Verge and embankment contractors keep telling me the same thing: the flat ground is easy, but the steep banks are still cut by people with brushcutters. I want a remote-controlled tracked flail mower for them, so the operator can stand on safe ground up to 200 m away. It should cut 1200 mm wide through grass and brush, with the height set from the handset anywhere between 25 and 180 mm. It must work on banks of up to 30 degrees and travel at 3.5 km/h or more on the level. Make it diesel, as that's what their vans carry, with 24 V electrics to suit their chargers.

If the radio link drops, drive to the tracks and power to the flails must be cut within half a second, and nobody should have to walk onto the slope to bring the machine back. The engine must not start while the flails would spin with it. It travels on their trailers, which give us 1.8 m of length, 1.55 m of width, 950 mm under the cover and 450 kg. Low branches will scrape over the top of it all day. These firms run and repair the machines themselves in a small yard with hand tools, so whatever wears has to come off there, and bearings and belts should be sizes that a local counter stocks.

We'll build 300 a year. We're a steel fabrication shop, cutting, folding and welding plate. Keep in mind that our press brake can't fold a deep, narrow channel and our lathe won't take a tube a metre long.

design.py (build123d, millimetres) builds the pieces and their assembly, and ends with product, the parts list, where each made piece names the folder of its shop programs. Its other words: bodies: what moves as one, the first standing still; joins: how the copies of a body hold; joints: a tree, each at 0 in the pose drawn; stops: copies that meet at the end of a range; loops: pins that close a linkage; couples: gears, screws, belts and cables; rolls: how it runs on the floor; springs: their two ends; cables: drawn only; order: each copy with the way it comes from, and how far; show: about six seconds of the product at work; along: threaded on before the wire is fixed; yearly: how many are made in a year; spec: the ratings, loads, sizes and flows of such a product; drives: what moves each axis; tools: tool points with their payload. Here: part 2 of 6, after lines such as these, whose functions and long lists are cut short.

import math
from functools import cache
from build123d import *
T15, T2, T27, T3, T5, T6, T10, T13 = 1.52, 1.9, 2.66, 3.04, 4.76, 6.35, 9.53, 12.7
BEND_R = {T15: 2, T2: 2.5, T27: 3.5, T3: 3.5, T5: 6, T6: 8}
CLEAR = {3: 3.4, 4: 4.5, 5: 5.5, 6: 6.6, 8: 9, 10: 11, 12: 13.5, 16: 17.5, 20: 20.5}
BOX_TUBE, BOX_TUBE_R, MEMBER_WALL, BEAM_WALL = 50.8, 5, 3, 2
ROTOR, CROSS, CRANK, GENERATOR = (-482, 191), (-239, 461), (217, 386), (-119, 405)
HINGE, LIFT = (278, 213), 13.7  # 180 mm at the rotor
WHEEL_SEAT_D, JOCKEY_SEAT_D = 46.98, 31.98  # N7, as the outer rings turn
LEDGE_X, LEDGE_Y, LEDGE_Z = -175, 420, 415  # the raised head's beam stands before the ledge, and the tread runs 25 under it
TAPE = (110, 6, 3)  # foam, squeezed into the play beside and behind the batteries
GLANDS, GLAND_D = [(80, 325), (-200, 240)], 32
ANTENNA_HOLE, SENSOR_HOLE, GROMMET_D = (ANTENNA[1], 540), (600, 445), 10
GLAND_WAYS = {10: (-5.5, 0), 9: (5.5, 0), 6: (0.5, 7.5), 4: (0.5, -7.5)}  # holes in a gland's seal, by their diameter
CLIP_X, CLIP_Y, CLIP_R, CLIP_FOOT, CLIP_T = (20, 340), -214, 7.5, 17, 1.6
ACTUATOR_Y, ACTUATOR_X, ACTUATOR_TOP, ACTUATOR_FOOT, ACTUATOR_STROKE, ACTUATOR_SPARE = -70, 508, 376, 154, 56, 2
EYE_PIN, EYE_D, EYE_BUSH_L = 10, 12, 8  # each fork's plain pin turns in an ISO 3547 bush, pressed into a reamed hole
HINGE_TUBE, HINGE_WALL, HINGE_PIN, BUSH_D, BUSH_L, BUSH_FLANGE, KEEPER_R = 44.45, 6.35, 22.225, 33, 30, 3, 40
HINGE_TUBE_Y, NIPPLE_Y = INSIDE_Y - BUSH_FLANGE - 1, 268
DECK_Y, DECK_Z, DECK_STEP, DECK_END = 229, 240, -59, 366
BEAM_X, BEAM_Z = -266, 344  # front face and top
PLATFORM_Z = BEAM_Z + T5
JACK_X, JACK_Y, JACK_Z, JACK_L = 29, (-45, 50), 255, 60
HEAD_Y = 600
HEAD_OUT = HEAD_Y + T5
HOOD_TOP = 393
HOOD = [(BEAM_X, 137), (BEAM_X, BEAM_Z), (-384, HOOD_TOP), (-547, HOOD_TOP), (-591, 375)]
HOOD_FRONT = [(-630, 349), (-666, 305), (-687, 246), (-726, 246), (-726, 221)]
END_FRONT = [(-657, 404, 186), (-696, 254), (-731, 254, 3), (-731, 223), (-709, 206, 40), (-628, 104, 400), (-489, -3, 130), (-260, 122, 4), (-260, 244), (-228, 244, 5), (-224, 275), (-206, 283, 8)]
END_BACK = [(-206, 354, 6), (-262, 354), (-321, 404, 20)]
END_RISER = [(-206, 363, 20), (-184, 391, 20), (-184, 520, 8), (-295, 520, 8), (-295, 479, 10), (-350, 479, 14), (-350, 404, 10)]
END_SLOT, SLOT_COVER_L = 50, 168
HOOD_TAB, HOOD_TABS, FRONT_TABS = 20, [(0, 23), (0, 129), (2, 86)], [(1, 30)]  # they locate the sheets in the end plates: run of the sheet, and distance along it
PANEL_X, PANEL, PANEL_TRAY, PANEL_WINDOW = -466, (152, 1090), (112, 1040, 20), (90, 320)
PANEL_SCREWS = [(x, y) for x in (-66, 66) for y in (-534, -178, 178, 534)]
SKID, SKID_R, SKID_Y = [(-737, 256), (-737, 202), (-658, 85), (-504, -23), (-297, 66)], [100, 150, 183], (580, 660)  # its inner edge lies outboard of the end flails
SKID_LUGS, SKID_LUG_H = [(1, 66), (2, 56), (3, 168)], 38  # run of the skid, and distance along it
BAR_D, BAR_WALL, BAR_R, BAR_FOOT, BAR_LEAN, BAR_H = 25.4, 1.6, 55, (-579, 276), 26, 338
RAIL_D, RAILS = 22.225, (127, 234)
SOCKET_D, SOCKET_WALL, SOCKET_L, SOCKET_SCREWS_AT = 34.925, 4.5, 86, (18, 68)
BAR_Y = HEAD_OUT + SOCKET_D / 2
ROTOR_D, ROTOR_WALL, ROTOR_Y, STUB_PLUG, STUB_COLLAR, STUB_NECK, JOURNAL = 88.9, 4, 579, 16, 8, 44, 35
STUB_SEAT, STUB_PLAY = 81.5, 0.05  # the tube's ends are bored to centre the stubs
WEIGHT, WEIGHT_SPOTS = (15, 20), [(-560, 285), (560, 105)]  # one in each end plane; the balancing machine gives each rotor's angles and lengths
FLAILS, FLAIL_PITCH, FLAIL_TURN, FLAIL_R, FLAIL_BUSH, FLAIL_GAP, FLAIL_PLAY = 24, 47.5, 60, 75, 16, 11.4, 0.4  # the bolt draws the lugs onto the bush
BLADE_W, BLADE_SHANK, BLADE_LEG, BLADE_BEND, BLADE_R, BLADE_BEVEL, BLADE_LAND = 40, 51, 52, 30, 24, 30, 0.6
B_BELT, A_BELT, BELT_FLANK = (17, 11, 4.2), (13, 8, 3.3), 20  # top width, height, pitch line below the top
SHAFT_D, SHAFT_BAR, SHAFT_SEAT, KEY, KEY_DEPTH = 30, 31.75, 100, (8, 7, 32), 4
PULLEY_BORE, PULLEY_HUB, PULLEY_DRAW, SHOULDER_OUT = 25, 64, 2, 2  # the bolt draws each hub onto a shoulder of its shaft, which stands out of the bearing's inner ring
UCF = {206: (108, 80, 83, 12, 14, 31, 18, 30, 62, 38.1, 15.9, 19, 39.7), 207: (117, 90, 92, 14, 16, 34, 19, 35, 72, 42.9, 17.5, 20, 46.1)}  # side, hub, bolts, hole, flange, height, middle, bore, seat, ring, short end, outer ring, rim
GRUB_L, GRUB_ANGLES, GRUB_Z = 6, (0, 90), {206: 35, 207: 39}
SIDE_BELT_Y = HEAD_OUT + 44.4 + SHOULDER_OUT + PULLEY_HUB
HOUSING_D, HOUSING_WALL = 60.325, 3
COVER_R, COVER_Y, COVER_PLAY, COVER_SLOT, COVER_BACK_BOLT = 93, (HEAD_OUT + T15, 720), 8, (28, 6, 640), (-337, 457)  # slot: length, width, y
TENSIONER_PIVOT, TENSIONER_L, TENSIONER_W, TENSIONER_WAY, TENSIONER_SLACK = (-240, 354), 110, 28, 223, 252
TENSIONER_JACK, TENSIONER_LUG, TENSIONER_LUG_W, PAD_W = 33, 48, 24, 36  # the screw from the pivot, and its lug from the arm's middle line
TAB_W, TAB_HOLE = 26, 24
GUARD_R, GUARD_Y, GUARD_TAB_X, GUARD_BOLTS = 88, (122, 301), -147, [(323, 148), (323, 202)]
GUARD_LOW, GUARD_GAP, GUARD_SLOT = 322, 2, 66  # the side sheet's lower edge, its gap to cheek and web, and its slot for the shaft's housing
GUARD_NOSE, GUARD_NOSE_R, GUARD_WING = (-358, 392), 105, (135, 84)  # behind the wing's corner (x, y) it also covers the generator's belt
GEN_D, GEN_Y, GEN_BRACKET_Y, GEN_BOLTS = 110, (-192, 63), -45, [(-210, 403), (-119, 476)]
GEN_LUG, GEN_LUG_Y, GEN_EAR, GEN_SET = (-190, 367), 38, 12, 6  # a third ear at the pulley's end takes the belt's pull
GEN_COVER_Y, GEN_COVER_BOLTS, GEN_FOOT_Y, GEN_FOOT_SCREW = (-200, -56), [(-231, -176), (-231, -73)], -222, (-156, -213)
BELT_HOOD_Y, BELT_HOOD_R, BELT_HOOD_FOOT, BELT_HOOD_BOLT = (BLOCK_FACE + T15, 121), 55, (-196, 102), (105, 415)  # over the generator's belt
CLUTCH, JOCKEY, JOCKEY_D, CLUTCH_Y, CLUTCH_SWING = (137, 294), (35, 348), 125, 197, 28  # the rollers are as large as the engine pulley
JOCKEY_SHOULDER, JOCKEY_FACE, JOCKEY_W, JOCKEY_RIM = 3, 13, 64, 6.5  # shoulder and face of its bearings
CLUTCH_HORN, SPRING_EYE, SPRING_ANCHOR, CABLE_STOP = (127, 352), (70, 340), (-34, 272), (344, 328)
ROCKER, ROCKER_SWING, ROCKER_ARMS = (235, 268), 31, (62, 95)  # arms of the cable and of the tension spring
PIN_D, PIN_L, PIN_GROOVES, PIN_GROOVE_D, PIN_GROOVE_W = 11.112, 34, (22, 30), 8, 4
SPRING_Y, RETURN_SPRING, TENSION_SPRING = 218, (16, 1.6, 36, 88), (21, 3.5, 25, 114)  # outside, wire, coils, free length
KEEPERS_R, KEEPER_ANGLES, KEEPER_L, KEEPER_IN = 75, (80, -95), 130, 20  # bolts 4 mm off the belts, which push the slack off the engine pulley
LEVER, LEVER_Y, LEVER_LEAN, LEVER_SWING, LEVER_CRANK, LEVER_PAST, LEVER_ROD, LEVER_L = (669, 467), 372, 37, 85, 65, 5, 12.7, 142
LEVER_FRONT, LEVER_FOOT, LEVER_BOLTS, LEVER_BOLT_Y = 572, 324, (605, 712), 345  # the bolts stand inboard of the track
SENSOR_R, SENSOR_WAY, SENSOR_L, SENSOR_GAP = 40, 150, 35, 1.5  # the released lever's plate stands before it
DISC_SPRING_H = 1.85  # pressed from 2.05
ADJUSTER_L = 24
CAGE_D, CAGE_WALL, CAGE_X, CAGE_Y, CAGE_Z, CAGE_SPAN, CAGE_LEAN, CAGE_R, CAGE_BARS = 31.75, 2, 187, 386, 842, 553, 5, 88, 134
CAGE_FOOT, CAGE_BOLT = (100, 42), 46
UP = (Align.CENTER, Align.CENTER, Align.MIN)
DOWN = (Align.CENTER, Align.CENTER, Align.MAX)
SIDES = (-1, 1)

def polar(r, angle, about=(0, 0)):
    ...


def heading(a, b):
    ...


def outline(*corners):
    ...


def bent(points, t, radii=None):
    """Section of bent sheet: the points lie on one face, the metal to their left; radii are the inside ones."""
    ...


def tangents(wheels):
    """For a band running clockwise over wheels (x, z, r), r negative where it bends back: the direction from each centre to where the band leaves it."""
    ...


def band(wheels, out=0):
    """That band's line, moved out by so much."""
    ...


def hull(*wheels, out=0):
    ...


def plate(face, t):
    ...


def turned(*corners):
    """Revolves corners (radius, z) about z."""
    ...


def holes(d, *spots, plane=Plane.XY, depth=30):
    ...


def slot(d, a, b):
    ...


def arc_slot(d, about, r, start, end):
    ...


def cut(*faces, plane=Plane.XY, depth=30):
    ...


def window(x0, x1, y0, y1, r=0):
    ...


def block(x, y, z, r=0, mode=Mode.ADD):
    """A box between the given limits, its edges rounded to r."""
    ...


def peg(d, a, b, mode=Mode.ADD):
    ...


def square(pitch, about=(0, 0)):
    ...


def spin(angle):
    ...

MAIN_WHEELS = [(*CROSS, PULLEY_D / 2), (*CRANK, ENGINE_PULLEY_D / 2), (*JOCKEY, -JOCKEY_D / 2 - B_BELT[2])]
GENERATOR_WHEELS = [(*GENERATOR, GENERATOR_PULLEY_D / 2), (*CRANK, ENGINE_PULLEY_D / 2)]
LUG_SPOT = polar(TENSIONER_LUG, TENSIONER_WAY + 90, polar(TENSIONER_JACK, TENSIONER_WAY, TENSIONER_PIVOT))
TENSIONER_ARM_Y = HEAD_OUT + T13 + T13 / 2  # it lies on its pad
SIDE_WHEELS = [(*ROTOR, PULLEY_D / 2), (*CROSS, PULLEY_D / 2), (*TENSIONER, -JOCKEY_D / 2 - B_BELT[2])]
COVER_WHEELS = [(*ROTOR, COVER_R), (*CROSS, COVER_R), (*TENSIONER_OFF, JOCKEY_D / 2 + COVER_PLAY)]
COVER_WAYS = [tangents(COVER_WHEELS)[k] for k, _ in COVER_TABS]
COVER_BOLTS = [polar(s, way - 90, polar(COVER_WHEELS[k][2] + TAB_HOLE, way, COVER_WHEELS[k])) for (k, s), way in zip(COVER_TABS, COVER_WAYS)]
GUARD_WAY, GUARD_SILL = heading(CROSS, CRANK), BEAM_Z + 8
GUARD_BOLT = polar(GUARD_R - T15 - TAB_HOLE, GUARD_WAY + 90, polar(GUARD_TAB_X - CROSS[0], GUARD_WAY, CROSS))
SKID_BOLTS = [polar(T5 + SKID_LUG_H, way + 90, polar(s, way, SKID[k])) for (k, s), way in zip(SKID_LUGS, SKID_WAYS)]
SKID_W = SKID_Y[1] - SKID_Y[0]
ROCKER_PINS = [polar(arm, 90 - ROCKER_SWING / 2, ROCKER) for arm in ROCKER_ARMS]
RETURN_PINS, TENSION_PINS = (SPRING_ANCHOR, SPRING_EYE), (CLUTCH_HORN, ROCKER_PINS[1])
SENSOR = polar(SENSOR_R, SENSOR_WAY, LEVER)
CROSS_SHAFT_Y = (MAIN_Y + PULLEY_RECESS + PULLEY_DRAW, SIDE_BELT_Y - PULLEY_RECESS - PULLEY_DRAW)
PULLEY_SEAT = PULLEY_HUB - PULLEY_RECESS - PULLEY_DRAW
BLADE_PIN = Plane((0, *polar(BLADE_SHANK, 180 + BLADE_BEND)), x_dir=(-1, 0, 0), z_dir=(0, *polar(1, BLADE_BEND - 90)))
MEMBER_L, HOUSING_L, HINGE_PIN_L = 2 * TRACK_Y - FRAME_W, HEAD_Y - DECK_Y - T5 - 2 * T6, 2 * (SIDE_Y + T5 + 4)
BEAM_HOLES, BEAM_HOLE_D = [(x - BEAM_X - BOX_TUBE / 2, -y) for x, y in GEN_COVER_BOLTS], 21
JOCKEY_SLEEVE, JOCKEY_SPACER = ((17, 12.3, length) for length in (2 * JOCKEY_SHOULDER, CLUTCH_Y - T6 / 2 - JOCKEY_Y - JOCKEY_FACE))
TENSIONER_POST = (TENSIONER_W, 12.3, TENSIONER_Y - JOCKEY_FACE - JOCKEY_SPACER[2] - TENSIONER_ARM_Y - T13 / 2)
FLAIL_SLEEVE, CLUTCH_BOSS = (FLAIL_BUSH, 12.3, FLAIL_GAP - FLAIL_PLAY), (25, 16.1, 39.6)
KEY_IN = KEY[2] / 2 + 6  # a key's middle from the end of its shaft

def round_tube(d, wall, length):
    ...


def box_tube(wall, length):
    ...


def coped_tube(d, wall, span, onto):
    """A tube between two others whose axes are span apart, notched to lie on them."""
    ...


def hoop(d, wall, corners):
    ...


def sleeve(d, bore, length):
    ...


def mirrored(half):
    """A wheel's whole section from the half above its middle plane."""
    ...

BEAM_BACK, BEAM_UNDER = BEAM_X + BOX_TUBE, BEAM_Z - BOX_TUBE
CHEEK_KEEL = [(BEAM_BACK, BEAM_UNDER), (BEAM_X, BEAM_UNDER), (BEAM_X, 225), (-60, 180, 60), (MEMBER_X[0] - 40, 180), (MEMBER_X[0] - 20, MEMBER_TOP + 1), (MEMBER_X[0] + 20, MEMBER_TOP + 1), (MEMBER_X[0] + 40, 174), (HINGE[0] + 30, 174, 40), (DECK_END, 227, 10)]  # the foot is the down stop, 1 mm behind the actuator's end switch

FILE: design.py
@cache
def make_right_cheek():
    """Also carries the cross shaft's inner bearing, the clutch and its cable stop."""
    top, keeper = GUARD_LOW - 2 * GUARD_GAP, polar(KEEPERS_R, KEEPER_ANGLES[1], CRANK)
    with BuildPart() as cheek:
        plate(outline(*CHEEK_KEEL, (DECK_END, CABLE_STOP[1] + 20, 8), (CABLE_STOP[0] - 16, CABLE_STOP[1] + 20, 8), (CABLE_STOP[0] - 26, top, 10), (0, top, 30), (DECK_STEP, PLATFORM_Z - 2, 20), (-180, PLATFORM_Z - 2, 15),
                      (-180, 484, 10), (GUARD_BOLT[0] + 16, 488, 10), (GUARD_BOLT[0] + 16, 520, 8), (-295, 520, 10), (-295, 401, 15), (BEAM_X + 4, BEAM_Z + 6), (BEAM_X + 4, BEAM_Z), (BEAM_BACK, BEAM_Z)), T5)
        holes(HINGE_TUBE + 0.4, HINGE)
        holes(SHAFT_D + 16, CROSS)
        holes(CLEAR[10], *square(UCF[206][2], CROSS))
        holes(CLEAR[8], GUARD_BOLT)
        holes(12.3, CLUTCH, ROCKER)
        holes(PIN_D + 0.2, SPRING_ANCHOR)
        cut(slot(20, keeper, polar(20, 90, keeper)))  # the lower belt keeper goes in here
    return cheek.part


@cache
def make_lift_arm():
    under, eye = DECK_Z - T5, (ACTUATOR_X, ACTUATOR_FOOT)
    with BuildPart() as arm:
        plate(outline((127, under), (127, 217, 6), (HINGE[0], 164, 80), (eye[0] + 16, eye[1] - 17, 15), (eye[0] + 16, eye[1] + 14, 14), (eye[0] - 40, eye[1] + 18, 40), (DECK_END, under)), T10)
        cut(slot(HINGE_TUBE + 0.4, HINGE, polar(30, 90, HINGE)))
        holes(EYE_D, eye)
    return arm.part


@cache
def make_hinge_tube():
    with BuildPart() as tube:
        add(round_tube(HINGE_TUBE, HINGE_WALL, 2 * HINGE_TUBE_Y))
        for way in SIDES:
            peg(BUSH_D, (0, 0, way * HINGE_TUBE_Y), (0, 0, way * (HINGE_TUBE_Y - BUSH_L - 1)), Mode.SUBTRACT)
            peg(6, (0, 0, way * NIPPLE_Y), (0, HINGE_TUBE, way * NIPPLE_Y), Mode.SUBTRACT)  # M6
    return tube.part


BUSH_BORE, BUSH_PRESS = 22.45, 0.07
BUSH_SKIN = [(BUSH_D / 2 - 0.5, -BUSH_L), ((BUSH_D + BUSH_PRESS) / 2, 1 - BUSH_L), ((BUSH_D + BUSH_PRESS) / 2, 0), (18.5, 0), (18.5, BUSH_FLANGE)]


@cache
def make_hinge_bush():
    with BuildPart() as bush:
        turned(*BUSH_SKIN, (BUSH_BORE / 2 + 0.5, BUSH_FLANGE), (BUSH_BORE / 2, BUSH_FLANGE - 0.5), (BUSH_BORE / 2, -BUSH_L))
    return bush.part


@cache
def make_hinge_pin():
    with BuildPart() as pin:
        Cylinder(HINGE_PIN / 2, HINGE_PIN_L)
    return pin.part


@cache
def make_keeper():
    with BuildPart() as keeper:
        plate(hull((0, 0, 21), (0, KEEPER_R, 13)), T5)
        holes(HINGE_PIN + 0.3, (0, 0))
        holes(CLEAR[8], (0, KEEPER_R))
    return keeper.part


@cache
def make_jack_lug():
    with BuildPart() as lug:
        plate(outline((-16, DECK_Z - JACK_Z), (16, DECK_Z - JACK_Z), (16, 16, 8), (-16, 16, 8)), T13)
        holes(10, (0, 0))  # M10
    return lug.part


@cache
def make_generator_bracket():
    with BuildPart() as bracket:
        plate(outline((-231, PLATFORM_Z), (-231, 422, 10), (-195, 422, 20), (-147, 490, 25), (-92, 490, 25), (-43, 420, 40), (-43, 376, 20), (DECK_STEP - 12, PLATFORM_Z)), T5)
        cut(slot(GEN_D + 1, polar(GEN_SET, 180, GENERATOR), polar(GEN_SET, 0, GENERATOR)), window(GENERATOR[0] - 30, GENERATOR[0] + 30, PLATFORM_Z - 5, PLATFORM_Z + 30), *[slot(CLEAR[8], (x - GEN_SET, z), (x + GEN_SET, z)) for x, z in GEN_BOLTS])
    return bracket.part


@cache
def make_generator_lug():
    x, z = GEN_LUG
    with BuildPart() as lug:
        plate(outline((x - 26, PLATFORM_Z), (x + 34, PLATFORM_Z), (x + 15, z + 13, 12), (x - 20, z + 13, 10)), T10)
        cut(slot(CLEAR[8], (x - GEN_SET, z), (x + GEN_SET, z)))
    return lug.part


@cache
def make_tab():
    """Weld tab for the guards and the clutch cable's adjusters; it is welded along its foot, y = -TAB_HOLE."""
    with BuildPart() as tab:
        plate(outline((-TAB_W / 2, -TAB_HOLE), (TAB_W / 2, -TAB_HOLE), (TAB_W / 2, TAB_W / 2, 8), (-TAB_W / 2, TAB_W / 2, 8)), T5)
        holes(CLEAR[8], (0, 0))
    return tab.part


# ---------------------------------------------------------------- flail head

def sheet_tabs(corners, tabs):
    """The places of a hood sheet's tabs, in the middle of its thickness and with x along it."""
    ways = [heading(corners[k], corners[k + 1]) for k, _ in tabs]
    return [Pos(*polar(T27 / 2, way + 90, polar(s, way, corners[k]))) * spin(way) for (k, s), way in zip(tabs, ways)]


@cache
def make_hood():
    top = Plane((PANEL_X, HOOD_TOP, 0), x_dir=(1, 0, 0), z_dir=(0, 1, 0))
    w, l = PANEL_WINDOW
    with BuildPart() as hood:
        plate(bent(HOOD, T27), 2 * HEAD_Y)
        with Locations(*sheet_tabs(HOOD, HOOD_TABS)):
            Box(HOOD_TAB, T27, 2 * HEAD_OUT - 1)
        cut(*[window(-w / 2, w / 2, y - l / 2, y + l / 2, 15) for y in (-l - 30, 0, l + 30)], plane=top)  # inspection openings
        holes(CLEAR[6], *PANEL_SCREWS, plane=top)
    return hood.part


@cache
def make_hood_front():
    """The sheet that stones wear. It meets the hood at a crease, in a V for the weld."""
    way = heading(HOOD[-1], HOOD_FRONT[0])
    gap = T27 * math.tan(math.radians((way - heading(*HOOD[-2:])) % 360))
    with BuildPart() as front:
        plate(bent([polar(gap, way, HOOD[-1]), *HOOD_FRONT], T27), 2 * HEAD_Y)
        with Locations(*sheet_tabs(HOOD_FRONT, FRONT_TABS)):
            Box(HOOD_TAB, T27, 2 * HEAD_OUT - 1)
    return front.part


def end_plate(back):
    """The rotor is lifted in through the slot."""
    with BuildPart() as end:
        plate(outline(*END_FRONT, *back), T5)
        cut(slot(END_SLOT, ROTOR, (ROTOR[0], 0)))
        holes(CLEAR[12], *square(UCF[207][2], ROTOR))
        holes(CLEAR[10], *SKID_BOLTS)
        with Locations(*sheet_tabs(HOOD, HOOD_TABS), *sheet_tabs(HOOD_FRONT, FRONT_TABS)):
            Box(HOOD_TAB + 0.4, T5, 2 * T5, mode=Mode.SUBTRACT)  # as wide as the plate is thick
    return end.part


@cache
def make_left_end_plate():
    with BuildPart() as end:
        add(end_plate(END_BACK))
        with Locations((BEAM_X + BOX_TUBE / 2, BEAM_UNDER + BEAM_WALL + T5 / 2)):
            Box(HOOD_TAB, T5, 2 * T5, mode=Mode.SUBTRACT)  # drains the head beam
    return end.part


@cache
def make_right_end_plate():
    with BuildPart() as end:
        add(end_plate(END_RISER))
        holes(SHAFT_D + 16, CROSS)
        holes(CLEAR[10], *square(UCF[206][2], CROSS))
        holes(CLEAR[8], *COVER_BOLTS[:2], COVER_BACK_BOLT)
        holes(CLEAR[12], TENSIONER_PIVOT)  # for the pivot bolt's tip
    return end.part


@cache
def make_slot_cover():
    half = UCF[207][2] / 2
    with BuildPart() as cover:
        plate(outline((-half - 16, 16 - half, 6), (-half - 16, -half - 18, 6), (-36, -half - 34), (-36, -SLOT_COVER_L, 5), (36, -SLOT_COVER_L, 5), (36, -half - 34), (half + 16, -half - 18, 6), (half + 16, 16 - half, 6)), T3)
        holes(CLEAR[12], (-half, -half), (half, -half))
    return cover.part


@cache
def make_head_beam():
    with BuildPart() as beam:
        add(box_tube(BEAM_WALL, 2 * HEAD_Y))
        holes(BEAM_HOLE_D, *BEAM_HOLES, plane=Plane.XZ.offset(-BOX_TUBE / 2), depth=10)  # room for two of the deck's weld nuts
    return beam.part


@cache
def make_skid():
    with BuildPart() as skid:
        plate(bent(SKID, T5, SKID_R), SKID_W)
        fillet(skid.edges().filter_by(Axis.X).group_by(Axis.Y)[-1], 5)
        holes(7, *[(SKID[0][1] - 16, way * (SKID_W / 2 - 22)) for way in SIDES], plane=Plane.YZ.offset(SKID[0][0]))  # one skid serves either side
    return skid.part


@cache
def make_skid_lug():
    with BuildPart() as lug:
        plate(outline((-22, -SKID_LUG_H), (22, -SKID_LUG_H), (14, 16, 12), (-14, 16, 12)), T6)
        holes(CLEAR[10], (0, 0))
    return lug.part


@cache
def make_panel_frame():
    with BuildPart() as frame:
        extrude(window(-PANEL[0] / 2, PANEL[0] / 2, -PANEL[1] / 2, PANEL[1] / 2, 8), amount=T15)
        cut(window(10 - PANEL_TRAY[0] / 2, PANEL_TRAY[0] / 2 - 10, 10 - PANEL_TRAY[1] / 2, PANEL_TRAY[1] / 2 - 10, 8))
        holes(CLEAR[6], *PANEL_SCREWS)
    return frame.part


@cache
def make_panel_tray():
    (w, l, h), corner = PANEL_TRAY, BEND_R[T15] + T15
    with BuildPart() as tray:
        extrude(Plane.XZ * bent([(w / 2, 0), (w / 2, h), (-w / 2, h), (-w / 2, 0)], T15), amount=l / 2 - corner - 1, both=True)
        extrude(Plane.YZ * bent([(l / 2, 0), (l / 2, h), (-l / 2, h), (-l / 2, 0)], T15), amount=w / 2 - corner - 1, both=True)
    return tray.part


@cache
def make_bar_socket():
    with BuildPart() as socket:
        add(round_tube(SOCKET_D, SOCKET_WALL, SOCKET_L))
        for z in SOCKET_SCREWS_AT:
            peg(8, (0, 0, z - SOCKET_L / 2), (SOCKET_D, 0, z - SOCKET_L / 2), Mode.SUBTRACT)  # M8
    return socket.part


BAR_PATH = [(-BAR_Y, 0), (-BAR_Y, BAR_H, BAR_R), (BAR_Y, BAR_H, BAR_R), (BAR_Y, 0)]


@cache
def make_push_hoop():
    return hoop(BAR_D, BAR_WALL, BAR_PATH)


@cache
def make_push_rail():
    return coped_tube(RAIL_D, BAR_WALL, 2 * BAR_Y, BAR_D)


# ---------------------------------------------------------------- rotor

@cache
def make_rotor_tube():
    with BuildPart() as tube:
        add(round_tube(ROTOR_D, ROTOR_WALL, 2 * ROTOR_Y))
        for way in SIDES:
            peg(STUB_SEAT, (0, 0, way * ROTOR_Y), (0, 0, way * (ROTOR_Y - STUB_PLUG - 1)), Mode.SUBTRACT)
    return tube.part


@cache
def make_balance_weight():
    with BuildPart() as weight:
        plate(window(-WEIGHT[0] / 2, WEIGHT[0] / 2, -WEIGHT[1] / 2, WEIGHT[1] / 2, 3), T5)
    return weight.part


def stub_skin(*end):
    """From the plug in the tube (z = 0 is the tube's end) to the journal for a UCF207 insert."""
    plug, collar, seat = (STUB_SEAT - STUB_PLAY) / 2, ROTOR_D / 2 - 2, HEAD_OUT + 1.5 - ROTOR_Y
    return [(plug - 1, -STUB_PLUG), (plug, 1 - STUB_PLUG), (plug, 0), (collar, 0), (collar, STUB_COLLAR), (STUB_NECK / 2, STUB_COLLAR, 3), (STUB_NECK / 2, seat), (JOURNAL / 2, seat), *end]


JOURNAL_END = SIDE_BELT_Y - PULLEY_HUB - ROTOR_Y
STUB_END = CROSS_SHAFT_Y[1] - ROTOR_Y
FREE_STUB = stub_skin((JOURNAL / 2, JOURNAL_END), (JOURNAL / 2 - 1, JOURNAL_END + 1))
DRIVE_STUB = stub_skin((JOURNAL / 2, JOURNAL_END - 0.5), (JOURNAL / 2 - 0.5, JOURNAL_END), (PULLEY_BORE / 2, JOURNAL_END, 0.5), (PULLEY_BORE / 2, STUB_END - 1), (PULLEY_BORE / 2 - 1, STUB_END))
END_TAP, END_DRILL = 22, 28  # M10 in the ends of shafts


def shaft_end(z, way, d=PULLEY_BORE):
    """Keyseat (DIN 6885 A) and tapped hole at the end of a shaft along z; the keyseat faces +x."""
    middle, half = z - way * KEY_IN, (KEY[2] - KEY[0]) / 2
    cut(slot(KEY[0], (0, middle - half), (0, middle + half)), plane=Plane.YZ.offset(d / 2), depth=2 * KEY_DEPTH)
    peg(10, (0, 0, z), (0, 0, z - way * END_TAP), Mode.SUBTRACT)
    peg(8.5, (0, 0, z), (0, 0, z - way * END_DRILL), Mode.SUBTRACT)


@cache
def make_free_stub():
    with BuildPart() as stub:
        turned((0, -STUB_PLUG), *FREE_STUB, (0, JOURNAL_END + 1))
    return stub.part


@cache
def make_drive_stub():
    with BuildPart() as stub:
        turned((0, -STUB_PLUG), *DRIVE_STUB, (0, STUB_END))
        shaft_end(STUB_END, 1)
    return stub.part


@cache
def make_flail_lug():
    with BuildPart() as lug:
        plate(outline((-25, -FLAIL_R + 30), (25, -FLAIL_R + 30), (15, 17, 15), (-15, 17, 15)), T6)
        holes(ROTOR_D, (0, -FLAIL_R))
        holes(12.3, (0, 0))
    return lug.part


@cache
def make_flail_bush():
    return sleeve(*FLAIL_SLEEVE)


@cache
def make_blade():
    """The cutting leg lies flat, with both edges bevelled, so that a worn pair can be turned round."""
    half = BLADE_W / 2
    with BuildPart() as blade:
        extrude(Plane.YZ * bent([(BLADE_LEG, 0), (0, 0), polar(BLADE_SHANK + half, 180 + BLADE_BEND)], T5, [BLADE_R]), amount=half, both=True)
        fillet(blade.edges().filter_by(Axis((0, 0, 0), BLADE_PIN.z_dir)), half - 2)
        holes(FLAIL_BUSH + 0.5, (0, 0), plane=BLADE_PIN, depth=12)
        for way in SIDES:
            edge = (way * half, BLADE_LAND - T5)
            cut(outline(edge, polar(12, 90 + way * (90 - BLADE_BEVEL), edge), (way * half, 2)), plane=Plane.XZ, depth=4 * BLADE_LEG)
    return blade.part


# ---------------------------------------------------------------- cross shaft, clutch and guards

CROSS_SHAFT_L = CROSS_SHAFT_Y[1] - CROSS_SHAFT_Y[0]
SHAFT_STEP = [(PULLEY_BORE / 2 - 1, 0), (PULLEY_BORE / 2, 1), (PULLEY_BORE / 2, PULLEY_SEAT, 0.5), (SHAFT_D / 2 - 0.3, PULLEY_SEAT), (SHAFT_D / 2, PULLEY_SEAT + 1),
              (SHAFT_D / 2, SHAFT_SEAT), (SHAFT_BAR / 2, SHAFT_SEAT + 1)]  # from either end: the pulley's seat, its shoulder, and the seat of a UCF206 insert


@cache
def make_cross_shaft():
    with BuildPart() as shaft:
        turned((0, 0), *SHAFT_STEP, *[(r, CROSS_SHAFT_L - z, *blend) for r, z, *blend in SHAFT_STEP[::-1]], (0, CROSS_SHAFT_L))
        shaft_end(0, -1)
        shaft_end(CROSS_SHAFT_L, 1)
    return shaft.part


@cache
def make_housing_tube():
    return round_tube(HOUSING_D, HOUSING_WALL, HOUSING_L)


@cache
def make_housing_flange():
    half = UCF[206][0] / 2 + 2
    with BuildPart() as flange:
        plate(window(-half, half, -half, half, 8), T6)
        holes(SHAFT_D + 16, (0, 0))
        holes(CLEAR[10], *square(UCF[206][2]))
    return flange.part


@cache
def make_cover_band():
    """Rolled round both pulleys and the tensioner; its ends meet in a weld on the lower run."""
    way, (long, wide, y) = tangents(COVER_WHEELS)[2], COVER_SLOT
    with BuildPart() as strip:
        plate(hull(*COVER_WHEELS), COVER_Y[1] - COVER_Y[0])
        cut(hull(*COVER_WHEELS, out=-T15), Pos(*polar(COVER_R, way, ROTOR)) * spin(way) * window(-5, 5, 20, 20.4), depth=2 * COVER_R)
        with Locations((CROSS[0], CROSS[1] + COVER_R, sum(COVER_Y) / 2 - y)):
            Box(long, 10, wide, mode=Mode.SUBTRACT)
    return strip.part


@cache
def make_cover_face():
    with BuildPart() as face:
        plate(hull(*COVER_WHEELS), T15)
    return face.part


@cache
def make_cover_back():
    """Closes the cover where it stands out past the end plate; it goes over both bearings and the tensioner's pad and lug."""
    with BuildPart() as back:
        plate(hull(*COVER_WHEELS), T15)
        for spot, way in zip(COVER_BOLTS, COVER_WAYS):
            plate(slot(TAB_W + 4, spot, polar(-TAB_HOLE, way, spot)), T15)
        plate(slot(TAB_W + 4, COVER_BACK_BOLT, CROSS), T15)
        for (x, z), size in ((ROTOR, 207), (CROSS, 206)):
            half = UCF[size][0] / 2 + 2
            cut(window(x - half, x + half, z - half, z + half, 10))
        for spot, long, wide, way in ((TENSIONER_PIVOT, PAD_W, PAD_W, 0), (LUG_SPOT, TENSIONER_LUG_W, T13, TENSIONER_WAY)):  # with room for their welds
            cut(Pos(*spot) * spin(way) * window(-long / 2 - 5, long / 2 + 5, -wide / 2 - 5, wide / 2 + 5, 5))
        holes(CLEAR[8], *COVER_BOLTS, COVER_BACK_BOLT)
    return back.part


def guard_top(x, under=0):
    """The point at x of the belt guard's top, which runs past both pulleys."""
    top = polar(GUARD_R - under, GUARD_WAY + 90, CROSS)
    return x, top[1] + (x - top[0]) * math.tan(math.radians(GUARD_WAY))


@cache
def make_guard_band():
    front, rear, foot = guard_top(GUARD_NOSE[0]), guard_top(CRANK[0] + GUARD_R), DECK_Z + T15
    y = sum(GUARD_Y) / 2
    with BuildPart() as guard:
        section = bent([(rear[0] + 34, foot), (rear[0], foot), rear, front, GUARD_NOSE], T15, [BEND_R[T15], GUARD_R - T15, GUARD_NOSE_R - T15])
        extrude(Plane.XY.offset(y - GUARD_Y[1]) * section, amount=GUARD_Y[1] - GUARD_WING[1], dir=(0, 0, 1))
        block((front[0] - 5, GUARD_WING[0]), (DECK_Z, front[1] + 5), (y - GUARD_Y[0], y), mode=Mode.SUBTRACT)
        block((rear[0] - 5, rear[0] + 40), (DECK_Z - 5, GUARD_LOW), (y - GUARD_Y[1] - 1, y - DECK_Y + GUARD_GAP), mode=Mode.SUBTRACT)  # clears the cheek
        holes(CLEAR[8], *[(x, y - at) for x, at in GUARD_BOLTS], plane=Plane.XZ.offset(-DECK_Z))
        holes(14, (CABLE_STOP[1], y - DECK_Y + TAB_HOLE - 2), plane=Plane.YZ.offset(rear[0]))  # for the clutch cable
    return guard.part


@cache
def make_guard_side():
    """It covers both pulleys and drops over the cross shaft's housing; its lower edge is folded in to the cheek"""
    y, cheek, wall = GUARD_Y[1], DECK_Y + T5 + GUARD_GAP, Plane.XZ.offset(-GUARD_Y[1])
    front, rear = guard_top(GUARD_NOSE[0] + T15, T15), guard_top(CRANK[0] + GUARD_R - T15, T15)
    before, after = (CROSS[0] + way * GUARD_SLOT / 2 for way in SIDES)
    with BuildPart() as side:
        extrude(Plane.YZ.offset(front[0]) * bent([(cheek, GUARD_LOW), (y, GUARD_LOW), (y, front[1])], T15), amount=rear[0] - front[0])
        edge = outline((*front, GUARD_NOSE_R - T15), (*rear, GUARD_R - T15), (rear[0], GUARD_LOW), (after, GUARD_LOW), (after, GUARD_SILL), (before, GUARD_SILL), (front[0], GUARD_NOSE[1]))
        extrude(wall * edge, amount=y, both=True, mode=Mode.INTERSECT)
        cut(slot(GUARD_SLOT, CROSS, (CROSS[0], BEAM_Z)), *[slot(12, (x, 459 - x / 8), (x + 40, 415)) for x in range(-93, 127, 42)], plane=wall)
        holes(20, GUARD_BOLT, plane=wall)  # for the socket spanner
        cut(window(before, after + 28, cheek - 10, cheek + 22, 3), plane=Plane.XY.offset(GUARD_LOW))  # passes the housing's flange and nuts
    return side.part


@cache
def make_guard_web():
    """Hangs under the cross shaft's housing, and closes the slot in the guard's side."""
    half = GUARD_SLOT / 2 + 5
    with BuildPart() as web:
        plate(window(CROSS[0] - half, CROSS[0] + half, GUARD_SILL, CROSS[1] - 12, 4), T3)
        holes(HOUSING_D, CROSS)
    return web.part


GEN_COVER = [(-32, 445), (-209, 502), (-209, PLATFORM_Z + T15), (-244, PLATFORM_Z + T15)]
GEN_COVER_R = 90


@cache
def make_generator_band():
    y = sum(GEN_COVER_Y) / 2
    with BuildPart() as cover:
        plate(bent(GEN_COVER, T15, [GEN_COVER_R - T15, BEND_R[T15]]), GEN_COVER_Y[1] - GEN_COVER_Y[0])
        holes(CLEAR[8], *[(x, y - at) for x, at in GEN_COVER_BOLTS], plane=Plane.XZ.offset(-PLATFORM_Z))
    return cover.part


@cache
def make_generator_face():
    """Its foot is folded outward."""
    y, front, rear = GEN_COVER_Y[0], GEN_COVER[2][0], DECK_STEP - 12
    with BuildPart() as face:
        extrude(Plane.YZ.offset(front) * bent([(GEN_FOOT_Y, PLATFORM_Z), (y, PLATFORM_Z), (y, GEN_COVER[1][1])], T15), amount=GEN_COVER[0][0] - front)
        side = outline(GEN_COVER[0], (*GEN_COVER[1], GEN_COVER_R), (front, PLATFORM_Z), (rear, PLATFORM_Z), (rear, PLATFORM_Z + 10))
        extrude(Plane.XZ * side, amount=DECK_Y, both=True, mode=Mode.INTERSECT)
        cut(*[slot(5, polar(14, a, GENERATOR), polar(42, a, GENERATOR)) for a in range(0, 360, 45)], plane=Plane.XZ.offset(-y))
        holes(CLEAR[6], GEN_FOOT_SCREW, plane=Plane.XY.offset(PLATFORM_Z))
    return face.part


BELT_HOOD_X = GENERATOR[0] - BELT_HOOD_R
BELT_HOOD = [(GUARD_WING[0] - 2, 478), (BELT_HOOD_X, 458), (BELT_HOOD_X, PLATFORM_Z + T15), (BELT_HOOD_FOOT[0] - 13, PLATFORM_Z + T15)]


@cache
def make_belt_hood():
    with BuildPart() as hood:
        plate(bent(BELT_HOOD, T15, [BELT_HOOD_R - T15, BEND_R[T15]]), BELT_HOOD_Y[1] - BELT_HOOD_Y[0])
        holes(CLEAR[8], (BELT_HOOD_FOOT[0], sum(BELT_HOOD_Y) / 2 - BELT_HOOD_FOOT[1]), plane=Plane.XZ.offset(-PLATFORM_Z))
    return hood.part


@cache
def make_belt_hood_side():
    """It drops over the generator's nose, and is bolted to the engine."""
    low = PLATFORM_Z + 5
    with BuildPart() as side:
        plate(outline(BELT_HOOD[0], (*BELT_HOOD[1], BELT_HOOD_R), (BELT_HOOD_X, low), (BELT_HOOD[0][0], low, 8)), T15)
        cut(slot(66, GENERATOR, (GENERATOR[0], DECK_Z)))
        cut(slot(CLEAR[8], polar(GEN_SET, 180, BELT_HOOD_BOLT), polar(GEN_SET, 0, BELT_HOOD_BOLT)))
    return side.part


@cache
def make_clutch_arm():
    with BuildPart() as arm:
        plate(hull((*JOCKEY, 18), (*CLUTCH_HORN, 14), (*CLUTCH, 23)), T6)
        holes(25.4, CLUTCH)
        holes(12.3, JOCKEY)
        holes(PIN_D + 0.2, CLUTCH_HORN, SPRING_EYE)
    return arm.part


@cache
def make_rocker():
    """The cable pulls it, and it pulls the clutch arm through the tension spring, which follows up as the belts wear."""
    with BuildPart() as rocker:
        plate(hull((*ROCKER, 21), (*ROCKER_PINS[1], 13)), T6)
        holes(25.4, ROCKER)
        holes(PIN_D + 0.2, *ROCKER_PINS)
    return rocker.part


@cache
def make_clutch_boss():
    return sleeve(*CLUTCH_BOSS)


JOCKEY_SEAT = [(13, JOCKEY_SHOULDER), (JOCKEY_SEAT_D / 2, JOCKEY_SHOULDER), (JOCKEY_SEAT_D / 2, JOCKEY_FACE + 0.5), (16.5, JOCKEY_FACE + 1)]  # for a 6201 bearing
JOCKEY_DISH = [(JOCKEY_D / 2 - JOCKEY_RIM, JOCKEY_FACE + 1, 3), (JOCKEY_D / 2 - JOCKEY_RIM, JOCKEY_W / 2)]
JOCKEY_EDGE = [(JOCKEY_D / 2 - 1, JOCKEY_W / 2), (JOCKEY_D / 2, JOCKEY_W / 2 - 1)]


@cache
def make_jockey_roller():
    with BuildPart() as roller:
        turned(*mirrored(JOCKEY_SEAT + JOCKEY_DISH + JOCKEY_EDGE))
    return roller.part


@cache
def make_jockey_sleeve():
    return sleeve(*JOCKEY_SLEEVE)


@cache
def make_jockey_spacer():
    return sleeve(*JOCKEY_SPACER)


@cache
def make_tensioner_post():
    return sleeve(*TENSIONER_POST)


@cache
def make_tensioner_arm():
    with BuildPart() as arm:
        plate(slot(TENSIONER_W, (0, 0), (TENSIONER_L, 0)), T13)
        holes(12.3, (0, 0))
        holes(12, (TENSIONER_L, 0))  # M12
    return arm.part


@cache
def make_tensioner_lug():
    half, foot = TENSIONER_LUG_W / 2, HEAD_OUT - TENSIONER_ARM_Y
    with BuildPart() as lug:
        plate(outline((-half, foot), (half, foot), (half, half, 8), (-half, half, 8)), T13)
        holes(10, (0, 0))  # M10
    return lug.part


@cache
def make_pivot_pad():
    with BuildPart() as pad:
        plate(window(-PAD_W / 2, PAD_W / 2, -PAD_W / 2, PAD_W / 2, 8), T13)
        holes(12, (0, 0))  # M12
    return pad.part


@cache
def make_cable_pin():
    """A spring's hook or the cable's eye lies in one of its grooves."""
    with BuildPart() as pin:
        Cylinder(PIN_D / 2, PIN_L, align=UP)
        chamfer(pin.edges().sort_by(Axis.Z)[-1], 0.5)
        with Locations(*[(0, 0, z) for z in PIN_GROOVES]):
            Cylinder(PIN_D, PIN_GROOVE_W, mode=Mode.SUBTRACT)
            Cylinder(PIN_GROOVE_D / 2, PIN_GROOVE_W)
    return pin.part


def spring_ends(pins, spring):
    """The middles of the hooks' wire, behind the grooves of two pins."""
    return [polar(way * (PIN_GROOVE_D + spring[1]) / 2, heading(*pins), pin) for pin, way in zip(pins, SIDES)]


def hooked_spring(pins, spring):
    (d, wire), length = spring[:2], math.dist(*spring_ends(pins, spring))
    hook = (PIN_GROOVE_D + wire) / 2
    with BuildPart() as coil:
        Cylinder(d / 2, length, align=UP)
        Hole(d / 2 - wire)
        holes(PIN_D, (0, hook), (0, length - hook), plane=Plane.XZ)  # the eyes of its hooks
    return coil.part


@cache
def make_clutch_spring():
    return hooked_spring(RETURN_PINS, RETURN_SPRING)


@cache
def make_tension_spring():
    return hooked_spring(TENSION_PINS, TENSION_SPRING)

@cache
def make_lever_bracket():
    """The lever's pin runs in the arc, whose ends are its stops; engaged, the pin is just past centre."""
    x0, x1, top = LEVER_FRONT, LEVER[0] + LEVER_CRANK + 20, LEVER[1] + LEVER_CRANK + 18
    with BuildPart() as bracket:
        extrude(Plane.YZ.offset(x0) * bent([(LEVER_FOOT, LEDGE_Z), (LEVER_Y + T5, LEDGE_Z), (LEVER_Y + T5, top)], T5), amount=x1 - x0)
        side = outline((x0, LEDGE_Z), (x1, LEDGE_Z), (x1, LEVER[1] + 35, 40), (LEVER[0] + 35, top, 40), (LEVER[0] - 20, top, 30), (x0, LEVER[1] + 24, 15))
        extrude(Plane.XZ * side, amount=LEDGE_Y, both=True, mode=Mode.INTERSECT)
        wall = Plane.XZ.offset(-LEVER_Y)
        holes(12.3, LEVER, plane=wall)
        holes(12, SENSOR, plane=wall)  # M12 x 1
        cut(arc_slot(PIN_D + 0.4, LEVER, LEVER_CRANK, -LEVER_PAST, LEVER_SWING - LEVER_PAST), plane=wall)
        holes(CLEAR[8], *[(x, LEVER_BOLT_Y) for x in LEVER_BOLTS], plane=Plane.XY.offset(LEDGE_Z))
    return bracket.part


@cache
def make_lever_plate():
    rod, pin = 90 - LEVER_LEAN, polar(LEVER_CRANK, -LEVER_PAST)
    with BuildPart() as lever:
        plate(hull((0, 0, 20), (*polar(50, rod), 15), (*pin, 13)), T10)
        cut(window(36, 80, -LEVER_ROD / 2 - 0.1, LEVER_ROD / 2 + 0.1), plane=Plane.XY.rotated((0, 0, rod)))
        holes(12.3, (0, 0))
        holes(PIN_D + 0.2, pin)
    return lever.part


ROD_L, ROD_THREAD, ROD_RELIEF = LEVER_L - 36, 23, (3.9, 3)


@cache
def make_lever_rod():
    with BuildPart() as rod:
        turned((0, 0), (LEVER_ROD / 2, 0), (LEVER_ROD / 2, ROD_L), (ROD_RELIEF[0], ROD_L), (ROD_RELIEF[0], ROD_L + ROD_RELIEF[1]), (5, ROD_L + ROD_RELIEF[1]), (5, ROD_L + ROD_THREAD - 1), (4, ROD_L + ROD_THREAD), (0, ROD_L + ROD_THREAD))  # M10
    return rod.part


# ---------------------------------------------------------------- cage

CAGE_H = CAGE_Z - LEDGE_Z - T5
CAGE_TOP = CAGE_SPAN / 2 - CAGE_H * math.tan(math.radians(CAGE_LEAN))
CAGE_RISE = CAGE_D / 2 * math.sin(math.radians(CAGE_LEAN))  # the square-cut legs stand on their inner edge; the weld fills the rest
CAGE_PATH = [polar(CAGE_RISE, 90 - CAGE_LEAN, (-CAGE_SPAN / 2, 0.01)), (-CAGE_TOP, CAGE_H, CAGE_R), (CAGE_TOP, CAGE_H, CAGE_R), polar(CAGE_RISE, 90 + CAGE_LEAN, (CAGE_SPAN / 2, 0.01))]


@cache
def make_cage_hoop():
    return hoop(CAGE_D, CAGE_WALL, CAGE_PATH)


@cache
def make_cage_bar():
    return coped_tube(CAGE_D, CAGE_WALL, 2 * CAGE_Y, CAGE_D)


@cache
def make_cage_foot():
    with BuildPart() as foot:
        extrude(window(28 - CAGE_FOOT[0], 28, -CAGE_FOOT[1] / 2, CAGE_FOOT[1] / 2, 3), amount=T5)
        cut(slot(CLEAR[10], (-CAGE_BOLT - 4, 0), (4 - CAGE_BOLT, 0)))
        holes(6, (0, 0))  # vents the hoop
    return foot.part


# ---------------------------------------------------------------- standard parts

HEX = {4: (7, 2.8, 3.2, 5), 6: (10, 4, 5.2, 7), 8: (13, 5.3, 6.8, 9.2), 10: (16, 6.4, 8.4, 11.4), 12: (18, 7.5, 10.8, 14.4), 16: (24, 10, 14.8, 19.6), 20: (30, 12.5, 18, 24)}  # flats, head, nut, lock nut
FLANGE_HEAD = {6: (10, 6.6, 14.2, 1.1), 8: (13, 8.1, 18, 1.2), 10: (15, 9.2, 22.3, 1.5), 12: (16, 11.5, 26.6, 1.8)}  # DIN 6921: flats, height, flange and its edge
WELD_NUT, THIN_NUT = {6: (10, 5), 8: (14, 6.5)}, {8: (13, 4), 12: (18, 6)}  # DIN 928 and ISO 4035: flats, height
WASHER = {8: (8.4, 16, 1.6), 10: (10.5, 20, 2), 12: (13, 24, 2.5), 20: (21, 37, 3)}
PITCH = {3: 0.5, 4: 0.7, 5: 0.8, 6: 1, 8: 1.25, 10: 1.5, 12: 1.75, 16: 2, 20: 2.5}


def hexagon(flats, h):
    with BuildPart() as part:
        with BuildSketch():
            RegularPolygon(flats / 2, 6, major_radius=False)
        extrude(amount=h)
        revolve(Plane.XZ * outline((0, 0), (0.49 * flats, 0), (0.6 * flats, 0.08 * flats), (0.6 * flats, h - 0.08 * flats), (0.49 * flats, h), (0, h)), Axis.Z, mode=Mode.INTERSECT)
    return part.part


def shank(d, length):
    turned((0, 0), (d / 2, 0), (d / 2, 0.6 - length), (d / 2 - 0.6, -length), (0, -length))


@cache
def make_bolt(d, length):
    with BuildPart() as bolt:
        add(hexagon(*HEX[d][:2]))
        shank(d, length)
    return bolt.part


@cache
def make_flange_bolt(d, length):
    flats, high, flange, edge = FLANGE_HEAD[d]
    with BuildPart() as bolt:
        add(hexagon(flats, high))
        turned((0, 0), (flange / 2, 0), (flange / 2, edge), (0.48 * flats, edge + 0.22 * (flange - flats)), (0, edge + 0.22 * (flange - flats)))
        shank(d, length)
    return bolt.part


@cache
def make_weld_nut(d):
    side, high = WELD_NUT[d]
    with BuildPart() as nut:
        Box(side, side, high, align=UP)
        Hole(d / 2)
    return nut.part


@cache
def make_thin_nut(d):
    with BuildPart() as nut:
        add(hexagon(*THIN_NUT[d]))
        Hole(d / 2)
    return nut.part


@cache
def make_nut(d):
    with BuildPart() as nut:
        add(hexagon(HEX[d][0], HEX[d][2]))
        Hole(d / 2)
    return nut.part


@cache
def make_lock_nut(d):
    flats, _, low, high = HEX[d]
    with BuildPart() as nut:
        add(hexagon(flats, low))
        turned((0, low / 2), (0.46 * flats, low / 2), (0.46 * flats, high - 0.06 * flats), (0.4 * flats, high), (0, high))
        Hole(d / 2)
    return nut.part


@cache
def make_ring(bore, d, t):
    with BuildPart() as ring:
        Cylinder(d / 2, t, align=UP)
        Hole(bore / 2)
    return ring.part


@cache
def make_cap_screw(d, length):
    head, key = {6: (10, 5), 8: (13, 6)}[d]
    with BuildPart() as screw:
        turned((0, 0), (head / 2, 0), (head / 2, 0.9 * d), (0.45 * head, d), (0, d))
        shank(d, length)
        with BuildSketch(Plane.XY.offset(d)):
            RegularPolygon(key / 2, 6, major_radius=False)
        extrude(amount=-0.55 * d, mode=Mode.SUBTRACT)
    return screw.part


@cache
def make_pan_screw(d, length):
    head, high = {3: (5.6, 2.4), 4: (8, 3.1), 5: (9.5, 3.7)}[d]
    with BuildPart() as screw:
        turned((0, 0), (head / 2, 0), (head / 2, high, 0.55 * high), (0, high))
        shank(d, length)
        with Locations(Pos(0, 0, high), Pos(0, 0, high) * spin(90)):
            Box(0.5 * head, 0.12 * head, high, mode=Mode.SUBTRACT)
    return screw.part


@cache
def make_stud(d, length):
    with BuildPart() as stud:
        Cylinder(d / 2, length, align=DOWN)
    return stud.part


@cache
def make_weld_stud():
    with BuildPart() as stud:
        Cylinder(2.75, 1, align=UP)
        Cylinder(2, 16, align=UP)
    return stud.part


@cache
def make_key():
    with BuildPart() as key:
        with BuildSketch():
            SlotOverall(KEY[2], KEY[0])
        extrude(amount=KEY[1])
    return key.part


@cache
def make_nipple():
    with BuildPart() as nipple:
        add(hexagon(7, 3))
        shank(6, 5)
        turned((0, 3), (2.2, 3), (2.2, 6), (3.25, 7.5, 1.5), (1.5, 10), (0, 10))
    return nipple.part


@cache
def make_grommet():
    with BuildPart() as grommet:
        r = GROMMET_D / 2
        turned((2.1, 2.5), (r + 2.5, 2.5, 1), (r + 2.5, 0), (r, 0), (r, -T2), (r + 1.2, -T2), (r - 0.5, -T2 - 3), (2.1, -T2 - 3))
    return grommet.part


@cache
def make_foam_tape():
    with BuildPart() as tape:
        Box(*TAPE, align=UP)
    return tape.part


@cache
def make_cable_gland():
    """Body, seal and dome nut, as tightened."""
    with BuildPart() as gland:
        add(hexagon(36, 8.4))
        add(Pos(0, 0, 13) * hexagon(36, 12))
        turned((0, -9), (GLAND_D / 2, -9), (GLAND_D / 2, 24), (17.5, 24), (17.5, 35, 6), (0, 35))
        for d, (y, z) in GLAND_WAYS.items():
            holes(d + 0.1, (-y, z), depth=80)
    return gland.part


@cache
def make_gland_nut():
    with BuildPart() as nut:
        add(hexagon(41, 5.5))
        Hole(GLAND_D / 2)
    return nut.part


@cache
def make_cable_clip():
    """The cable runs along x; the foot points to +y."""
    with BuildPart() as clip:
        peg(2 * CLIP_R, (-7.5, 0, CLIP_R), (7.5, 0, CLIP_R))
        extrude(outline((-7.5, 0), (7.5, 0), (7.5, CLIP_FOOT + 7.5, 7), (-7.5, CLIP_FOOT + 7.5, 7)), amount=CLIP_T)
        peg(10.1, (-8, 0, CLIP_R), (8, 0, CLIP_R), Mode.SUBTRACT)
        holes(CLEAR[6], (0, CLIP_FOOT))
    return clip.part


@cache
def make_shoulder_screw(d, length, thread):
    """ISO 7379."""
    head, high, long, key = {8: (13, 5.5, 11, 4), 10: (16, 7, 13, 5), 16: (24, 11, 18, 8)}[d]
    with BuildPart() as screw:
        turned((0, high), (head / 2 - 0.6, high), (head / 2, high - 0.6), (head / 2, 0), (d / 2, 0), (d / 2, -length), (thread / 2, -length), (thread / 2, -length - long), (0, -length - long))
        with BuildSketch(Plane.XY.offset(high)):
            RegularPolygon(key / 2, 6, major_radius=False)
        extrude(amount=-0.6 * high, mode=Mode.SUBTRACT)
    return screw.part


@cache
def make_disc_spring():
    with BuildPart() as disc:
        turned((12.5, 0), (12.5, 1.5), (6.1, DISC_SPRING_H), (6.1, DISC_SPRING_H - 1.5))
    return disc.part


@cache
def make_cable_adjuster():
    with BuildPart() as adjuster:
        add(hexagon(13, 12))
        shank(8, ADJUSTER_L)
        Hole(2)
        peg(7.4, (0, 0, 4), (0, 0, 12), Mode.SUBTRACT)
    return adjuster.part


@cache
def make_lever_knob():
    with BuildPart() as knob:
        turned((5, 0), (9, 0, 1), (13.5, 50, 3), (0, 50), (0, 26), (5, 26))
    return knob.part


@cache
def make_lever_switch():
    """Its sensing face is z = 0."""
    with BuildPart() as switch:
        turned((0, 0), (5.4, 0), (6, 0.6), (6, SENSOR_L - 5), (5.2, SENSOR_L - 5), (5.2, SENSOR_L, 1.5), (0, SENSOR_L))
    return switch.part


# Gas spring, to its data sheet
STRUT_L = 265  # length extended, between the eyes' middles
STRUT_STROKE = 100  # stroke
STRUT_ROD = 6  # rod diameter
STRUT_TUBE = 15  # tube diameter
STRUT_BODY = 130  # tube length
STRUT_PIN = 8.1  # hole in the eye
STRUT_EYE = 14  # eye's outer diameter
STRUT_T = 6  # eye's thickness
STRUT_END = 16  # eye's middle to its shoulder


def strut_helper(x, way):
    with BuildPart() as eye:  # a flat eye at x, its neck pointing along way
        Cylinder(STRUT_EYE / 2, STRUT_T)
        with Locations((way * (STRUT_END - 3) / 2, 0, 0)):
            Box(STRUT_END - 3, 0.8 * STRUT_EYE, STRUT_T)
        with Locations(Location((way * (STRUT_END - 1.5), 0, 0), (0, 90, 0))):
            Cylinder(0.45 * STRUT_EYE, 3)  # the round shoulder
        Cylinder(STRUT_PIN / 2, STRUT_T, mode=Mode.SUBTRACT)
    return eye.part.moved(Location((x, 0, 0)))


def make_strut_tube():
    with BuildPart() as tube:
        with Locations(Location((STRUT_END, 0, 0), (0, 90, 0))):
            Cylinder(STRUT_TUBE / 2, STRUT_BODY, align=(Align.CENTER, Align.CENTER, Align.MIN))
        fillet(tube.faces().sort_by(Axis.X)[0].edges(), 0.2 * STRUT_TUBE)
        fillet(tube.faces().sort_by(Axis.X)[-1].edges(), 0.1 * STRUT_TUBE)
        with Locations(Location((STRUT_END + STRUT_BODY - 0.6 * STRUT_TUBE, 0, 0), (0, 90, 0))):
            Torus(STRUT_TUBE / 2 + 0.6, 1.2, mode=Mode.SUBTRACT)  # the groove rolled in to hold the rod's guide
        with Locations(Location((STRUT_END + STRUT_BODY, 0, 0), (0, 90, 0))):
            Cylinder(STRUT_ROD / 2 + 0.1, STRUT_BODY - 6, align=(Align.CENTER, Align.CENTER, Align.MAX), mode=Mode.SUBTRACT)
        add(strut_helper(0, 1))
    return tube.part


def make_strut_rod():
    with BuildPart() as rod:
        with Locations(Location((STRUT_L - STRUT_END, 0, 0), (0, 90, 0))):
            Cylinder(STRUT_ROD / 2, STRUT_L - 2 * STRUT_END - 8 - STRUT_STROKE, align=(Align.CENTER, Align.CENTER, Align.MAX))  # its inner end stops short of the tube's end when pushed in
        add(strut_helper(STRUT_L, -1))
    return rod.part


@cache
def make_unit_housing(size):
    side, hub, bolts, hole, flange, high, middle, _, seat, *_ = UCF[size]
    with BuildPart() as housing:
        with BuildSketch():
            RectangleRounded(side, side, (side - bolts) / 2)
        extrude(amount=flange)
        fillet(housing.edges().group_by(Axis.Z)[-1], 1.5)
        turned((0, flange), (hub / 2 - 0.5, flange), (hub / 2 - 2, high - 5), (hub / 2 - 4.5, high - 5), (hub / 2 - 4.5, high - 2), (hub / 2 - 4, high - 2), (hub / 2 - 4.5, high), (0, high))  # with the bead for a cap
        peg(7, (0, 0, flange + 6), (0, hub / 2 + 4, flange + 6))  # grease nipple
        peg(4.4, (0, 0, flange + 6), (0, hub / 2 + 8, flange + 6))
        with Locations((0, 0, middle)):
            Sphere(seat / 2 + 0.05, mode=Mode.SUBTRACT)
        Cylinder(0.42 * side, 0.7 * flange, mode=Mode.SUBTRACT)
        holes(hole, *square(bolts), depth=3 * flange)
    return housing.part


@cache
def make_unit_outer_ring(size):
    middle, _, seat, _, _, wide, rim = UCF[size][6:]
    with BuildPart() as ring:
        with Locations((0, 0, middle)):
            Sphere(seat / 2)
            Cylinder(seat, wide, mode=Mode.INTERSECT)
            Hole(rim / 2 + 0.05)
    return ring.part


@cache
def make_unit_inner_ring(size):
    middle, bore, _, long, short, _, rim = UCF[size][6:]
    low, high = middle - short, middle - short + long
    with BuildPart() as ring:
        turned((bore / 2, low), (rim / 2 - 0.6, low), (rim / 2, low + 0.6), (rim / 2, high - 0.6), (rim / 2 - 0.6, high), (bore / 2, high))
        for angle in GRUB_ANGLES:
            peg(6, (0, 0, GRUB_Z[size]), (*polar(rim, angle), GRUB_Z[size]), Mode.SUBTRACT)
    return ring.part


@cache
def make_grub_screw():
    with BuildPart() as screw:
        shank(6, GRUB_L)
        with BuildSketch():
            RegularPolygon(1.5, 6, major_radius=False)
        extrude(amount=-3, mode=Mode.SUBTRACT)
    return screw.part


@cache
def make_bearing_cap():
    r, low = UCF[207][1] / 2 - 4, UCF[207][5]
    with BuildPart() as cap:
        turned((r, low - 5), (r + 1.5, low - 5), (r + 1.5, low + 2), (34.5, low + 3), (33.5, low + 27, 4), (0, low + 27), (0, low + 25.5), (32, low + 25.5, 2.5), (33, low + 1.5), (r, low + 0.5), (r, low - 2), (r - 0.5, low - 2), (r - 0.5, low - 3))
    return cap.part


# ---------------------------------------------------------------- belts, pulleys and tracks

def belt(wheels, section):
    wide, high, up = section
    low = wide / 2 - high * math.tan(math.radians(BELT_FLANK))
    angle = tangents(wheels)[-1]
    start = Plane((*polar(wheels[0][2], angle, wheels[0]), 0), x_dir=(*polar(1, angle), 0), z_dir=(*polar(1, angle - 90), 0))
    with BuildPart() as part:
        sweep(start * outline((up, -wide / 2), (up, wide / 2), (up - high, low), (up - high, -low)), band(wheels))
    return part.part


@cache
def make_main_belt():
    return belt(MAIN_WHEELS, B_BELT)


@cache
def make_side_belt():
    return belt(SIDE_WHEELS, B_BELT)


@cache
def make_generator_belt():
    return belt(GENERATOR_WHEELS, A_BELT)


def groove(d, z, section):
    """A V-groove to ISO 4183 in a pulley of pitch diameter d, as corners going down."""
    wide, high, up = section
    top, deep = d / 2 + up, high + 3
    low = wide / 2 - deep * math.tan(math.radians(BELT_FLANK))
    return [(top, z + wide / 2), (top - deep, z + low), (top - deep, z - low), (top, z - wide / 2)]


def keyway(bore):
    cut(window(0, bore / 2 + 3.3, -KEY[0] / 2, KEY[0] / 2), depth=300)
